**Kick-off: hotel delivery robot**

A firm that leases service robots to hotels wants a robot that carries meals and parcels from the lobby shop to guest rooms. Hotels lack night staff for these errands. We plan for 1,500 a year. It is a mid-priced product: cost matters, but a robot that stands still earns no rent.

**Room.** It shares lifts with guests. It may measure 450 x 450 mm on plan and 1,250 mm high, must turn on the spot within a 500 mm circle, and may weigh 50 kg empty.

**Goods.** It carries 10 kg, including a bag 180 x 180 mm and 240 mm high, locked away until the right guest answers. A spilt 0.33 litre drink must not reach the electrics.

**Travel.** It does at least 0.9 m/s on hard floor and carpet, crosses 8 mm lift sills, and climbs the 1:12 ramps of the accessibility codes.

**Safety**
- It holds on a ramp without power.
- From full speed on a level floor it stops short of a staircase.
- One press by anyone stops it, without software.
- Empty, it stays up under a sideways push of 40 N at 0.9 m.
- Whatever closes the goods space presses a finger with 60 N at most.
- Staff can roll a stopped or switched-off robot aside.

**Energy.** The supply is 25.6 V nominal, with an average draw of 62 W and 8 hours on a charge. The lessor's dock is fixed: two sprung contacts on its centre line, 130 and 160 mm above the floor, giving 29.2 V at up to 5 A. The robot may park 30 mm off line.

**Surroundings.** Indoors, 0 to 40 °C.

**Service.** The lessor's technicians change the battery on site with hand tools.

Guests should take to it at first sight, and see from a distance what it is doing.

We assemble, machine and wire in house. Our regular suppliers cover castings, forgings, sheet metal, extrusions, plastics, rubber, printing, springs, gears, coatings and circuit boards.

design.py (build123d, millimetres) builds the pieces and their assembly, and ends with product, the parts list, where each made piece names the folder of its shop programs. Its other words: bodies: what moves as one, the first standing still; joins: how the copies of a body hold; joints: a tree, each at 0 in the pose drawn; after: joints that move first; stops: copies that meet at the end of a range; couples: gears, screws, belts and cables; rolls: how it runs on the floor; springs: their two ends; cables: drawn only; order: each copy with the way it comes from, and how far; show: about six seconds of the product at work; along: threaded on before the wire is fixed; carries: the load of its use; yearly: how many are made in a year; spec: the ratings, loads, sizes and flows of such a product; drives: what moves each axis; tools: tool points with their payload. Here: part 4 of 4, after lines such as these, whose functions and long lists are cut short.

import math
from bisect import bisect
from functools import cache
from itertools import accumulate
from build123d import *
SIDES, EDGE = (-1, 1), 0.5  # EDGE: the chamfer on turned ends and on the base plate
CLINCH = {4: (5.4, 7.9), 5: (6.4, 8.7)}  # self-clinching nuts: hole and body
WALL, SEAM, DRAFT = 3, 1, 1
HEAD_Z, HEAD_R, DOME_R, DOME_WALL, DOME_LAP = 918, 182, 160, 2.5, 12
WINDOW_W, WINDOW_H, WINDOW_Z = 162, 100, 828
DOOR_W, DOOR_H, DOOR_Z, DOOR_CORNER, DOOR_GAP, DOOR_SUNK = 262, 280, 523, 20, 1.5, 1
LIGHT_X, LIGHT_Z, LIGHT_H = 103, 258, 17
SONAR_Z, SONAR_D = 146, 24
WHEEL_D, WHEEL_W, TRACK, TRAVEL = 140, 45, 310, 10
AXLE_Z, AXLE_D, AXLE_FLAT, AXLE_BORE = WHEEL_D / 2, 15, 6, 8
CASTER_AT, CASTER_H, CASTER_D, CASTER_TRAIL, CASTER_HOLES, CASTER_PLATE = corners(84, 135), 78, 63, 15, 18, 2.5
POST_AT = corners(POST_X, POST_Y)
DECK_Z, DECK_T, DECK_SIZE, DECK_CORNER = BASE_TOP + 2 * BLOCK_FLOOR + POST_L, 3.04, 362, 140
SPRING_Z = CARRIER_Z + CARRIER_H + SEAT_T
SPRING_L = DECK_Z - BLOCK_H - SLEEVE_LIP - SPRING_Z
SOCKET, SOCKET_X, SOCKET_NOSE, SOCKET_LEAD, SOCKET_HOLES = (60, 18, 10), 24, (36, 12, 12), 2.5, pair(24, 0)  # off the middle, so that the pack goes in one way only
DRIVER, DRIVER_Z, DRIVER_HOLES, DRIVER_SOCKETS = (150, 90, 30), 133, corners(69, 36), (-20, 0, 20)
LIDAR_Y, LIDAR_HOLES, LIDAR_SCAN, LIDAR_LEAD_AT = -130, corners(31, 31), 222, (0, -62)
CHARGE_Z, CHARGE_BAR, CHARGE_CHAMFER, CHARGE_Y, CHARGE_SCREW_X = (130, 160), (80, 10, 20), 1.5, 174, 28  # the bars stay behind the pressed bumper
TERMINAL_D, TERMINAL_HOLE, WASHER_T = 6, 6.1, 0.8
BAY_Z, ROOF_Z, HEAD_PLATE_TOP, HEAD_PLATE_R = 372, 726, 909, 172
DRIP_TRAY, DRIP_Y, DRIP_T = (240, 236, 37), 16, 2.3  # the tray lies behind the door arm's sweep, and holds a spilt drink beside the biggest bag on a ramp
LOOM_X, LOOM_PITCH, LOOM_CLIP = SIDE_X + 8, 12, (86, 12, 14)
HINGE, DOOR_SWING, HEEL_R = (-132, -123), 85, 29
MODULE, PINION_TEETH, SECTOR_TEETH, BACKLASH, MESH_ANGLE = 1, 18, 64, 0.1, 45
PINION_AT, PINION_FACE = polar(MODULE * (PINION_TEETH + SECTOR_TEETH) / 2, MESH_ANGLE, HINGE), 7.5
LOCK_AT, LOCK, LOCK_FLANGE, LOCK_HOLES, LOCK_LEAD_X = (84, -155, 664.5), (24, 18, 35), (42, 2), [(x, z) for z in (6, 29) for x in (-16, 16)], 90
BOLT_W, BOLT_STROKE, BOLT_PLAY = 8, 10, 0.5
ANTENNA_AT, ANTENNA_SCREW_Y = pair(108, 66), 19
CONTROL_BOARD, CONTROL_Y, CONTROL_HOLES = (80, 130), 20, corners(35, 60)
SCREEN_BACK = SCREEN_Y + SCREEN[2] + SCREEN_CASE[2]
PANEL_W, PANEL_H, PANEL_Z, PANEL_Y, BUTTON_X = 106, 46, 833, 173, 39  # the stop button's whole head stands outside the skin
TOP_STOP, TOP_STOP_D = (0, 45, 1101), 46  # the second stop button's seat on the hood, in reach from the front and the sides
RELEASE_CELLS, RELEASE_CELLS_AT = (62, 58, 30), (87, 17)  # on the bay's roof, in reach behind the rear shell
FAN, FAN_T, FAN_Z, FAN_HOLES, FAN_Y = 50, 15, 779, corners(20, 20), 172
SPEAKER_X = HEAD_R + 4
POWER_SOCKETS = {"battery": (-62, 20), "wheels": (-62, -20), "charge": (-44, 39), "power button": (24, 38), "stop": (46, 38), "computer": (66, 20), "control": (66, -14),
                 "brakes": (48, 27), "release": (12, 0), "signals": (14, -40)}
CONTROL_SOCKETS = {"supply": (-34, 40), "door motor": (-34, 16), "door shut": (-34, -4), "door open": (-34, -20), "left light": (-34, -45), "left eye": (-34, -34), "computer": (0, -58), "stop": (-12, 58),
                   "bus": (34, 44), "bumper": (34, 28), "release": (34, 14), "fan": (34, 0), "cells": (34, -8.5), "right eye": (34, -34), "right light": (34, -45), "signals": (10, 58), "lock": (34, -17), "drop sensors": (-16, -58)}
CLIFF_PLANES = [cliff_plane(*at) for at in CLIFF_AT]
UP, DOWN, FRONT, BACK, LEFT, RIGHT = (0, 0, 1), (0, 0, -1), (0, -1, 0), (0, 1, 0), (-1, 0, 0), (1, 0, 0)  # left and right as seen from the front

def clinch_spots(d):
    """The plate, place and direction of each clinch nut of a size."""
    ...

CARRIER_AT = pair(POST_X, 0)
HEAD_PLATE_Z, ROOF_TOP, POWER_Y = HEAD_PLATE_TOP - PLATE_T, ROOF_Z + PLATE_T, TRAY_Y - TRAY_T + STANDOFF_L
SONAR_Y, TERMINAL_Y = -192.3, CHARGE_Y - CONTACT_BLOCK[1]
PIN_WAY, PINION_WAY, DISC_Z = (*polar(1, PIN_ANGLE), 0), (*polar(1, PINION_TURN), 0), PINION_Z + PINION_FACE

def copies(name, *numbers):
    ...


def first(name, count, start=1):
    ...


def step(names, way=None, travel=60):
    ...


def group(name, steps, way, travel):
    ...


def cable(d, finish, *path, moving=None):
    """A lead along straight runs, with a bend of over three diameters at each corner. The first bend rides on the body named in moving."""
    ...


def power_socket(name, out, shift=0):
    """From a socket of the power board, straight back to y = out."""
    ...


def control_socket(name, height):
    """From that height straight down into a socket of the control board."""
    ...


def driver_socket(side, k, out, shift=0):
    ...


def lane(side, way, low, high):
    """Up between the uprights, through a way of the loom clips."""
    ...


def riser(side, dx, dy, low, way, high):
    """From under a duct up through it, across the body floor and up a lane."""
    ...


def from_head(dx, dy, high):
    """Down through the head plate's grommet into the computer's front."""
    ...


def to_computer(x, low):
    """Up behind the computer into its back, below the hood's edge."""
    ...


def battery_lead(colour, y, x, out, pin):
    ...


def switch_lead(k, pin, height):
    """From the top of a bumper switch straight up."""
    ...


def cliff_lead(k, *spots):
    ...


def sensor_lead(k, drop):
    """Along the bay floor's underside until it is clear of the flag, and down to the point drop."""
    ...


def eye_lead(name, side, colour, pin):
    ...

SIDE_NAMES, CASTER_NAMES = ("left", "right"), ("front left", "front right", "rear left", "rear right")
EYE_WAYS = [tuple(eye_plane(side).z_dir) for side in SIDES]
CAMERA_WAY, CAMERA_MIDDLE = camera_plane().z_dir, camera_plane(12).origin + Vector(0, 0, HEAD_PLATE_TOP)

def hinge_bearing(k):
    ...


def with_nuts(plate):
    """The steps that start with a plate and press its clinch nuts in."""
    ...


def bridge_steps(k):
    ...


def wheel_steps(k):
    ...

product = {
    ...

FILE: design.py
    "joins": [
        *[[f"Standoff-{k}", "Battery tray-1" if k < 5 else "Bay roof-1", "press"] for k in range(1, 9)],
        *[[f"Insert-{k}", host, "press"] for k, host in enumerate(["Door-1"] * 6 + ["Front shell-1"] * 6 + ["Liner-1"] * 2 + ["Hood-1"] * 3, 1)],
        *[[f"M{d} clinch nut-{k}", plate + "-1", "press"] for d in CLINCH for k, (plate, _, _) in enumerate(clinch_spots(d), 1)],
        *[[f"Spring pin-{k}", host, "press"] for k, hub in enumerate(("Door flag-1", "Door arm-1", "Door arm-1", "Door sector-1"), 1) for host in (hub, "Hinge shaft-1")],
        *[[f"Door buffer-{k}", host, "glue"] for k, host in enumerate(("Front shell-1", "Front shell-1", "Bay floor-1"), 1)],
        *[[f"Loom clip-{k}", "Bay floor-1" if k < 3 else "Bay roof-1", "glue"] for k in range(1, 5)],
        ["Hinge bearing outer ring-1", "Bay floor-1", "press"], ["Hinge bearing outer ring-2", "Bay roof-1", "press"],
        *[[f"Upright dowel-{k}", "Body floor-1", "press"] for k in range(1, 5)],
        # Retaining compound
        *[[f"Guide bush-{k}", f"Wheel carrier-{2 - k % 2}", "glue"] for k in range(1, 9)], *[[f"Hinge bearing inner ring-{k}", "Hinge shaft-1", "glue"] for k in (1, 2)],
        ["Ultrasonic sensor-1", "Front skirt-1", "press"], ["Grommet-1", "Head plate-1", "snap"], ["Lidar grommet-1", "Body floor-1", "snap"], ["Drip tray-1", "Liner-1", "rests"],
        ["Release cells-1", "Bay roof-1", "glue"], ["Bow tie-1", "Front shell-1", "glue"], ["Screen gasket-1", "Front shell-1", "glue"], ["Sill seal-1", "Liner-1", "glue"], ["Camera baffle-1", "Depth camera-1", "glue"],
        *[[f"{piece}-{k}", host.format(k), "glue"] for k in (1, 2) for piece, host in
          (("Battery pad", "Battery strap-{}"), ("Light lens", "Front shell-1"), ("LED strip", "Light lens-{}"), ("Eye ring", "Dome window-1"), ("Ear", "Hood-1"), ("Speaker", "Ear-{}"))],
    ],
    "joints": [
        # Each wheel is sprung on its own, and drops below its ride height only where the floor falls away
        *[{"name": f"{side} suspension", "type": "slide", "on": "chassis", "moves": f"{side} carrier", "at": [x, y, AXLE_Z], "axis": UP, "range": [-TRAVEL, TRAVEL]} for side, (x, y) in zip(SIDE_NAMES, CARRIER_AT)],
        *[{"name": f"{side} wheel", "type": "hinge", "on": f"{side} carrier", "moves": f"{side} wheel", "at": [s * TRACK / 2, 0, AXLE_Z], "axis": RIGHT} for side, s in zip(SIDE_NAMES, SIDES)],
        *[{"name": f"{name} swivel", "type": "hinge", "on": "chassis", "moves": f"{name} fork", "at": [x, y, CASTER_H - 10], "axis": UP} for name, (x, y) in zip(CASTER_NAMES, CASTER_AT)],
        *[{"name": f"{name} caster", "type": "hinge", "on": f"{name} fork", "moves": f"{name} caster", "at": [x, y + CASTER_TRAIL, CASTER_D / 2], "axis": RIGHT} for name, (x, y) in zip(CASTER_NAMES, CASTER_AT)],
        {"name": "door", "type": "hinge", "on": "chassis", "moves": "door", "at": [*HINGE, DOOR_Z], "axis": DOWN, "range": [0, DOOR_SWING], "after": {"lock": BOLT_STROKE}},
        {"name": "lock", "type": "slide", "on": "chassis", "moves": "bolt", "at": LOCK_AT, "axis": UP, "range": [0, BOLT_STROKE]},
        {"name": "door pinion", "type": "hinge", "on": "chassis", "moves": "pinion", "at": [*PINION_AT, ROOF_TOP], "axis": DOWN},
    ],
    "stops": [stop for k, side in enumerate(SIDE_NAMES, 1) for stop in (
        {"joint": f"{side} suspension", "at": -TRAVEL, "between": [f"Wheel carrier-{k}", f"Buffer-{k}"]}, {"joint": f"{side} suspension", "at": TRAVEL, "between": [f"Spring seat-{k}", f"Stop sleeve-{k}"]})] + [
        {"joint": "door", "at": 0, "between": ["Door-1", "Door buffer-1"]}, {"joint": "door", "at": DOOR_SWING, "between": ["Door flag-1", "Door buffer-3"]},
        *[{"joint": "lock", "at": at, "between": ["Lock bolt-1", "Door lock-1"]} for at in (0, BOLT_STROKE)]],
    "couples": [{"follows": "door pinion", "drive": "door", "ratio": -SECTOR_TEETH / PINION_TEETH, "between": ["Door pinion-1", "Door sector-1"]}],
    "springs": [{"copy": f"Wheel spring-{k}", "from": [f"{SIDE_NAMES[x > 0]} carrier", [x, y, SPRING_Z]], "to": ["chassis", [x, y, SPRING_Z + SPRING_L]]} for k, (x, y) in enumerate(POST_AT, 1)],
    "drives": [
        *[{"joint": f"{side} wheel", "by": [f"Hub motor stator-{k}", f"Hub motor rotor-{k}"], "rated": 3.5, "peak": 8, "speed": 900, "brake": True} for k, side in enumerate(SIDE_NAMES, 1)],
        {"joint": "door", "by": ["Door motor-1", "Door motor shaft-1"], "rated": 1.3, "peak": 1.6, "speed": 28},  # what the clutch passes on; motor and gears give 5
        {"joint": "lock", "by": ["Door lock-1", "Lock bolt-1"], "rated": 3, "peak": 5, "speed": 100},
    ],
    "rolls": {"along": FRONT, "wheels": [*[[f"{side} wheel", f"Tyre-{k}"] for k, side in enumerate(SIDE_NAMES, 1)], *[[f"{name} caster", f"Caster wheel-{k}"] for k, name in enumerate(CASTER_NAMES, 1)]]},
    "tools": [{"on": "Drip tray-1", "at": [0, DRIP_Y, BAY_Z + WALL + DRIP_T], "payload_kg": 10}],
    "carries": [{"on": ["Drip tray-1"], "newtons": 100}],
    # Supply rails
    #   25.6 V, 20 A at most: battery > socket under the deck > 2.5 mm2 cores > 20 A fuse on the power board; charged with 29.2 V, 5 A from the bars through a 7.5 A fuse and a diode
    #   25.6 V drive rail, 16 A peak: two relays in series on the power board, one with a precharge resistor > 2.5 mm2 cores > wheel driver
    #   12 V, 3 A: power button > first converter on the power board > computer, which feeds screen, lidar, camera and speakers
    #   12 V, 3 A: power button > second converter > lights, eyes, fan, lock and sensors
    #     through the first contacts of both emergency stop buttons, in series > both relay coils, and the power board's brake switch > both wheel brakes, 0.9 A: either button cuts the drives and lets the brakes fall
    #     through their second contacts, in series, which the controller reads > door bridge, 0.8 A peak
    #   12 V, 0.7 A: battery > 1 A fuse and diode > first contact of the release button > third converter, 7 to 30 V in > both wheel brakes. While it is held, a stopped or switched-off robot rolls;
    #     a flat one too, since the computer shuts down with a tenth of the charge left, which lifts the brakes for 5 hours
    #     with the pack out or cut off: release cells > fuse and diode on the control board, which reads their voltage > the same contact, for 3 hours
    #   5 V, 0.1 A: regulator on the control board > its controller and the door motor's encoder
    # Drives and inputs
    #   hub motors, Hall sensors and encoders: wheel driver, one lead each through the hollow axle; their brakes: the power board, by the same leads
    #   door motor and its encoder: the control board's bridge; door sensors, bolt switch, bumper switches (in series) and the release button's second contact: its inputs
    #   the relays' low-side switches, and the voltages of drive rail and charging bars: the control board, by the signal lead
    #   wheel driver, battery gauge and ultrasonic sensor: the control board's RS485 bus, looped through the driver; drop sensors: the same bus, from one to the next
    #   lock, light strips, eyes and fan: the control board's low-side switches; lidar, camera, screen, speakers and antennas: the computer
    # Most leads are drawn as one sheath round their cores, and without their plugs and ring terminals
    "cables": [
        battery_lead("black", 4, 83, 124, 3.6), battery_lead("red", -4, 88, 130, -3.6),
        *[cable(3.6, colour, *power_socket("wheels", out, pin), (x, out, DRIVER_Z), *driver_socket(1, 1, x, shift)) for colour, pin, out, x, shift in (("black", 3.6, 122, 84, 2), ("red", -3.6, 128, 89, -2))],
        cable(3, "grey", (SOCKET_X - SOCKET[0] / 2, 0, DECK_Z - SOCKET[2] / 2), (-83, 0, DECK_Z - SOCKET[2] / 2), (-83, -60, 153), *driver_socket(-1, 2, 83, 2)),
        cable(3, "red", *power_socket("brakes", 116), (-POWER_SOCKETS["brakes"][0], 116, DRIVER_Z), (-88, 116, DRIVER_Z), *driver_socket(-1, 1, 88)),
        cable(4, "grey", *power_socket("signals", 134), (70, 134, 92), *riser(1, -4, 6, 92, 1, 794), *control_socket("signals", 794)),
        *[cable(3, colour, (CHARGE_SCREW_X, TERMINAL_Y - WASHER_T - 4, z), (CHARGE_SCREW_X, 142, z), *power_socket("charge", out, pin)[::-1]) for colour, z, out, pin in zip(("black", "red"), CHARGE_Z, (122, 126), (2.5, -2.5))],
        *[cable(6, "black", (s * 92, 0, AXLE_Z), (s * 71.5, 0, AXLE_Z), (s * 71.5, -38, 62), (s * 92, -64, 80), *driver_socket(s, 0, 92), moving=f"{side} carrier") for side, s in zip(SIDE_NAMES, SIDES)],
        cable(5, "grey", *power_socket("control", 126), *riser(-1, -6, 5, 118, 3, 782), *control_socket("supply", 782)),
        cable(4, "red", *power_socket("computer", 130), *riser(-1, -5, -6, 152, 0, 822), *to_computer(-36, 822)),
        cable(3, "yellow", *power_socket("stop", 120), *riser(-1, 6, -4, 170, 2, 802), (4, 96, 802), (4, 96, PANEL_Z), (4, PANEL_Y - 38, PANEL_Z)),
        cable(3, "yellow", (-4, PANEL_Y - 38, PANEL_Z), (-4, 104, PANEL_Z), *control_socket("stop", PANEL_Z - 14)),
        cable(4, "yellow", (0, PANEL_Y - 38, PANEL_Z + 7), (0, 100, PANEL_Z + 7), (-17, -20, PANEL_Z + 7), (-17, -20, 960), (0, TOP_STOP[1], 1000), (0, TOP_STOP[1], TOP_STOP[2] - 38)),
        cable(3, "black", *power_socket("power button", 130), *riser(-1, 5, 6, 164, 1, 812), (-BUTTON_X, 80, 812), (-BUTTON_X, 80, PANEL_Z), (-BUTTON_X, PANEL_Y - 30, PANEL_Z)),
        cable(4, "grey", *driver_socket(1, 2, 90)[::-1], (90, 60, 153), *riser(1, -4, -5, 153, 3, 786), *control_socket("bus", 786)),
        cable(3, "yellow", *switch_lead(2, -4, 100), *riser(1, 5, 5, 100, 2, 778), *control_socket("bumper", 778)),
        *[cable(3, "yellow", *switch_lead(k, 4, 92), (s * 95, -s * 135, 92), (s * 112, -s * 90, 92), *switch_lead(k + 1, -4, 92)[::-1]) for k, s in ((2, -1), (0, 1))],
        cable(3, "yellow", *switch_lead(3, 4, 174), (-90, 66, 174), (-90, -140, 174), *switch_lead(0, -4, 100)[::-1]),
        cable(3, "grey", (0, SONAR_Y + 22, SONAR_Z), (0, -146, SONAR_Z), (-86, -146, 153), *driver_socket(-1, 2, 86, -2)),
        cable(3, "grey", *cliff_lead(1, (0, 0, 16), (0, 0, 40)), (118, -2 * LOOM_PITCH, 296), *lane(1, -2, 310, 770), *control_socket("drop sensors", 770)),
        cable(3, "grey", *cliff_lead(1, (0, -7, 9)), *cliff_lead(0, (0, 7, 9))),
        cable(3, "grey", *cliff_lead(0, (0, 0, 16), (0, 0, 40)), *cliff_lead(2, (0, 0, 40), (0, 0, 16))),
        cable(4, "black", (LOCK_LEAD_X, LOCK_AT[1], LOCK_AT[2] + LOCK[2]), (LOCK_LEAD_X, LOCK_AT[1], 790), *control_socket("lock", 790)),
        cable(4, "black", (0, LIDAR_Y + 38.5, 200), (*LIDAR_LEAD_AT, 200), (*LIDAR_LEAD_AT, 285), (110, -LOOM_PITCH, 285), *lane(1, -1, 300, 822), *to_computer(30, 822)),
        cable(4, "black", (PINION_AT[0], PINION_AT[1] + 79, ROOF_TOP + 13.5), (PINION_AT[0], 24, ROOF_TOP + 13.5), (PINION_AT[0] + 10, 36, 772), *control_socket("door motor", 772)),
        cable(3, "grey", *sensor_lead(0, (-100, -LOOM_PITCH, 330)), *lane(-1, -1, 330, 774), *control_socket("door shut", 774)),
        cable(3, "grey", *sensor_lead(1, (-30, -120, 322)), (-110, -2 * LOOM_PITCH, 322), *lane(-1, -2, 322, 768), *control_socket("door open", 768)),
        *[cable(2.5, "white", (s * 182.7, -3 * LOOM_PITCH, LIGHT_Z), *lane(s, -3, LIGHT_Z, 762), *control_socket(f"{side} light", 762)) for side, s in zip(SIDE_NAMES, SIDES)],
        *[eye_lead(side, s, colour, pin) for side, s in zip(SIDE_NAMES, SIDES) for colour, pin in (("red", 1), ("black", -1))],
        cable(4, "blue", *control_socket("computer", 812)[::-1], *to_computer(18, 812)),
        cable(5, "black", (0, SCREEN_BACK, WINDOW_Z), (0, -10, WINDOW_Z), *to_computer(-24, WINDOW_Z)),
        cable(4, "black", CAMERA_MIDDLE + Vector(45, 0, 0), CAMERA_MIDDLE + Vector(64, 0, 0), (64, -70, 945), *from_head(0, 10, 935)),
        *[cable(2, "black", (x - math.copysign(5.5, x), y, 922), (math.copysign(70, x), y, 922), *from_head(math.copysign(7, x), 14, 925)) for x, y in ANTENNA_AT],
        *[cable(2.5, "red", (s * (SPEAKER_X - 16), 0, HEAD_Z), (s * 125, 0, HEAD_Z), *from_head(s * 14, 8, 925)) for s in SIDES],
        cable(2.5, "red", (FAN / 2, FAN_Y - 7, FAN_Z), (52, FAN_Y - 7, FAN_Z), (52, 40, 768), *control_socket("fan", 768)),
        cable(2.5, "black", (RELEASE_CELLS_AT[0] - RELEASE_CELLS[0] / 2, CONTROL_Y + CONTROL_SOCKETS["cells"][1], 756), *control_socket("cells", 756)),
        cable(3, "black", (BUTTON_X - 3, PANEL_Y - 30, PANEL_Z), (BUTTON_X - 3, 90, PANEL_Z), *control_socket("release", 800)),
        cable(3, "red", *power_socket("release", 140), (70, 140, 140), *riser(1, 6, -5, 140, 0, 808), (BUTTON_X + 3, 84, 808), (BUTTON_X + 3, 100, PANEL_Z), (BUTTON_X + 3, PANEL_Y - 30, PANEL_Z)),
    ],
    "order": [
        step("Base plate-1"), step(first("Bumper switch", 4), UP), step(first("Switch screw", 8), UP),
        *group("front bridge", bridge_steps(1), UP, 100), step(first("Bridge screw, thread lock", 4, 5), UP),
        *group("tray", [*with_nuts("Battery tray"), step(first("Standoff", 4), FRONT, 20), step("Wheel driver-1", FRONT), step(first("Driver screw", 4), FRONT)], UP, 180),
        *[s for k in (1, 2) for s in group(f"strap {k}", [step(f"Battery strap-{k}"), step(f"Battery pad-{k}", DOWN, 150)], UP, 180)], step(first("Strap screw, thread lock", 4), UP, 180),
        step(first("Post block", 2), UP, 180), step(first("Guide post", 4), UP, 180), step(first("Post screw, thread lock", 4), DOWN), step(first("Buffer", 4), UP, 180),
        *group("left wheel unit", wheel_steps(1), UP, 200), *group("right wheel unit", wheel_steps(2), UP, 200),
        step(first("Spring seat", 4), UP, 120), step(first("Wheel spring", 4), UP, 120), step(first("Stop sleeve", 4), UP, 120), step(first("Post block", 2, 3), UP),
        *group("rear bridge", bridge_steps(2), UP, 200), step(first("Bridge screw, thread lock", 4), UP), step("Power board-1", BACK), step(first("Board screw", 4), BACK),
        step("Bumper-1", FRONT, 220), step("Bumper-2", BACK, 220), step(first("Bumper screw", 4), UP, 120), step(first("Bumper link", 2), DOWN, 80), step(first("Link screw", 8), DOWN, 80),
        *group("frame", [
            *with_nuts("Deck"), step("Lidar-1", UP), step(first("Lidar screw", 4), DOWN), step("Battery socket-1", DOWN), step(first("Socket screw", 2), UP),
            *group("contacts", [step("Contact block-1"), step(first("Charge bar", 2), BACK), step(first("Terminal sleeve", 4), FRONT), step(first("Terminal washer", 4), FRONT), step(first("Terminal screw", 4), FRONT)], DOWN, 60), step(first("Contact block screw", 2), UP),
            step(first("Slot spacer", 4) + first("Loom duct", 2), UP), *group("body floor", [*with_nuts("Body floor"), step(first("Upright dowel", 4), UP, 20), *[s for k, plane in enumerate(CLIFF_PLANES, 1) for s in (
                step(f"Cliff sensor-{k}", plane.z_dir, 30), step(first("Cliff sensor screw", 2, 2 * k - 1), plane.z_dir, 30))]], UP, 60),
            step("Lidar grommet-1", UP), step(first("Upright", 4), UP), step(first("Upright washer", 4), DOWN, 90), step(first("Upright bolt, thread lock", 4), DOWN, 90)], UP, 120),
        step(first("Post screw, thread lock", 4, 5) + first("Pillar screw, thread lock", 4, 5), UP, 120),
        *group("front skirt", [step("Front skirt-1"), step("Ultrasonic sensor-1", FRONT)], FRONT, 240), step("Rear skirt-1", BACK, 240), step(first("Skirt screw", 8), UP, 120),
        *group("bay floor", [*with_nuts("Bay floor"), step("Door buffer-3", BACK, 20), step("Loom clip-1", LEFT), step("Loom clip-2", RIGHT),
                             step(hinge_bearing(1), UP), step(first("Door sensor", 2), DOWN), step(first("Door sensor screw", 4), DOWN)], UP, 560), step(first("Frame screw, thread lock", 1) + copies("Frame screw, thread lock", 3), LEFT), step(copies("Frame screw, thread lock", 2, 4), RIGHT),
        *group("hinge", [step("Hinge shaft-1"), step("Door arm-1", UP, 340), step("Door sector-1", UP), step(first("Spring pin", 3, 2), PIN_WAY, 25)], UP, 60),
        step("Door flag-1", DOWN, 20), step("Spring pin-1", PIN_WAY, 25),
        *group("bay roof", [
            *with_nuts("Bay roof"), step(hinge_bearing(2), DOWN), step(first("Standoff", 4, 5), DOWN, 20), step("Loom clip-3", LEFT), step("Loom clip-4", RIGHT),
            *group("door drive", [
                step("Clutch hub-1"), *[step(name, UP, 30) for name in ("Door pinion-1", "Disc spring-1", "Disc spring-2", "Clutch nut, thread lock-1")],
                step(["Door motor-1", "Door motor shaft-1"], UP), step("Clutch set screw, thread lock-1", PINION_WAY, 12)], UP, 60),
            step(first("Motor screw, thread lock", 4), DOWN), step("Control board-1", UP), step(first("Board screw", 4, 5), UP), step("Release cells-1", UP)], UP, 200),
        step(copies("Frame screw, thread lock", 5, 7), LEFT), step(copies("Frame screw, thread lock", 6, 8), RIGHT),
        *group("head", [
            *with_nuts("Head plate"), step("Grommet-1", UP), step("Computer-1", DOWN), step(first("Head fitting screw", 4), DOWN), step(first("Antenna", 2), UP),
            *group("camera", [step("Camera bracket-1"), step("Depth camera-1", CAMERA_WAY), step(first("Camera screw", 2), -CAMERA_WAY), step("Camera baffle-1", CAMERA_WAY)], UP, 80),
            step(first("Head fitting screw", 2, 5) + first("Antenna screw", 4), UP, 80),
            *group("dome", [step("Dome window-1"), *[s for k, way in enumerate(EYE_WAYS, 1) for s in (
                step(f"Eye ring-{k}", way, 30), step(f"Eye board-{k}", -Vector(way), 40), step(first("Eye screw", 2, 2 * k - 1), -Vector(way), 30))]], UP, 120),
            *group("hood", [step("Hood-1"), step(first("Insert", 3, 15), DOWN, 100), step(first("Hood spacer", 3), DOWN, 100), step("Emergency stop button-2", UP, 70), step("Stop button nut-2", DOWN), *[s for k, side in enumerate(SIDES, 1) for s in group(
                f"ear {k}", [step(f"Ear-{k}"), step(f"Speaker-{k}", (-side, 0, 0), 30)], (side, 0, 0), 40)]], UP, 240),
            step(first("Hood screw", 3) + first("Dome screw", 3), DOWN, 80)], UP, 80),
        step(copies("Frame screw, thread lock", 9, 11), LEFT), step(copies("Frame screw, thread lock", 10, 12), RIGHT),
        *group("front", [
            step("Front shell-1"), step(first("Insert", 6, 7), BACK), step("Bow tie-1", FRONT), step(first("Door buffer", 2), FRONT), step(["Door lock-1", "Lock bolt-1"], BACK, 200), step(first("Lock screw", 4), BACK),
            *[{**step(f"Light lens-{k}"), "path": [[0, 8, 0], [-side * 30, 30, 0], [0, 180, 0]]} for k, side in enumerate(SIDES, 1)],
            step(first("LED strip", 2), BACK, 200), step("Screen gasket-1", BACK, 200),
            *group("screen", [step("Touchscreen-1"), step("Screen bracket-1", BACK), step(first("Screen screw", 4), BACK)], BACK, 200), step(first("Screen bracket screw", 4), BACK)], FRONT, 240),
        step(first("Front shell screw", 6), BACK, 30),
        *group("door", [step("Door-1"), step(first("Insert", 6), BACK)], FRONT, 80), step("Door keeper-1", BACK, 30), step(first("Door screw", 6), BACK, 30),
        *group("liner", [step("Liner-1"), step(first("Insert", 2, 13), BACK), step("Drip tray-1", FRONT, 320), step("Sill seal-1", FRONT, 100), step("Liner strap-1", BACK), step(first("Liner screw", 2, 5), BACK)], BACK, 380),
        step(first("Liner screw", 4), BACK),
        *group("rear", [
            step("Rear shell-1"), step("Fan-1", FRONT), step(first("Fan screw", 4), FRONT), step(["Emergency stop button-1", "Push button-1", "Release button-1"], BACK, 70),
            step(["Stop button nut-1", *first("Button nut", 2)], FRONT)], BACK, 240),
        step(first("Rear shell screw", 6), BACK),
        step("Battery-1", DOWN, 180), step("Battery hatch-1", DOWN), step(first("Hatch screw, thread lock", 4), DOWN),
    ],
    "show": [
        {"light": True, "seconds": 0.3},
        {"move": {"roll": 600}, "seconds": 1.6},
        *[{"move": {f"{side} suspension": rise}, "seconds": 0.1} for side in SIDE_NAMES for rise in (TRAVEL / 2, 0)],
        {"move": {"lock": BOLT_STROKE}, "seconds": 0.2},
        {"move": {"door": DOOR_SWING}, "seconds": 2},
        {"move": {"door": 0}, "seconds": 2},
        {"move": {"lock": 0}, "seconds": 0.2},
        {"move": {f"{name} swivel": 180 for name in CASTER_NAMES}, "seconds": 0.4},
        {"move": {"roll": 0}, "seconds": 1.4},
    ],
    "spec": {"size": [406, 406, 1122], "grams": 42000, "volts": 25.6, "watts": 62, "run_hours": 8, "use": "indoor", "celsius": [0, 40]},
}
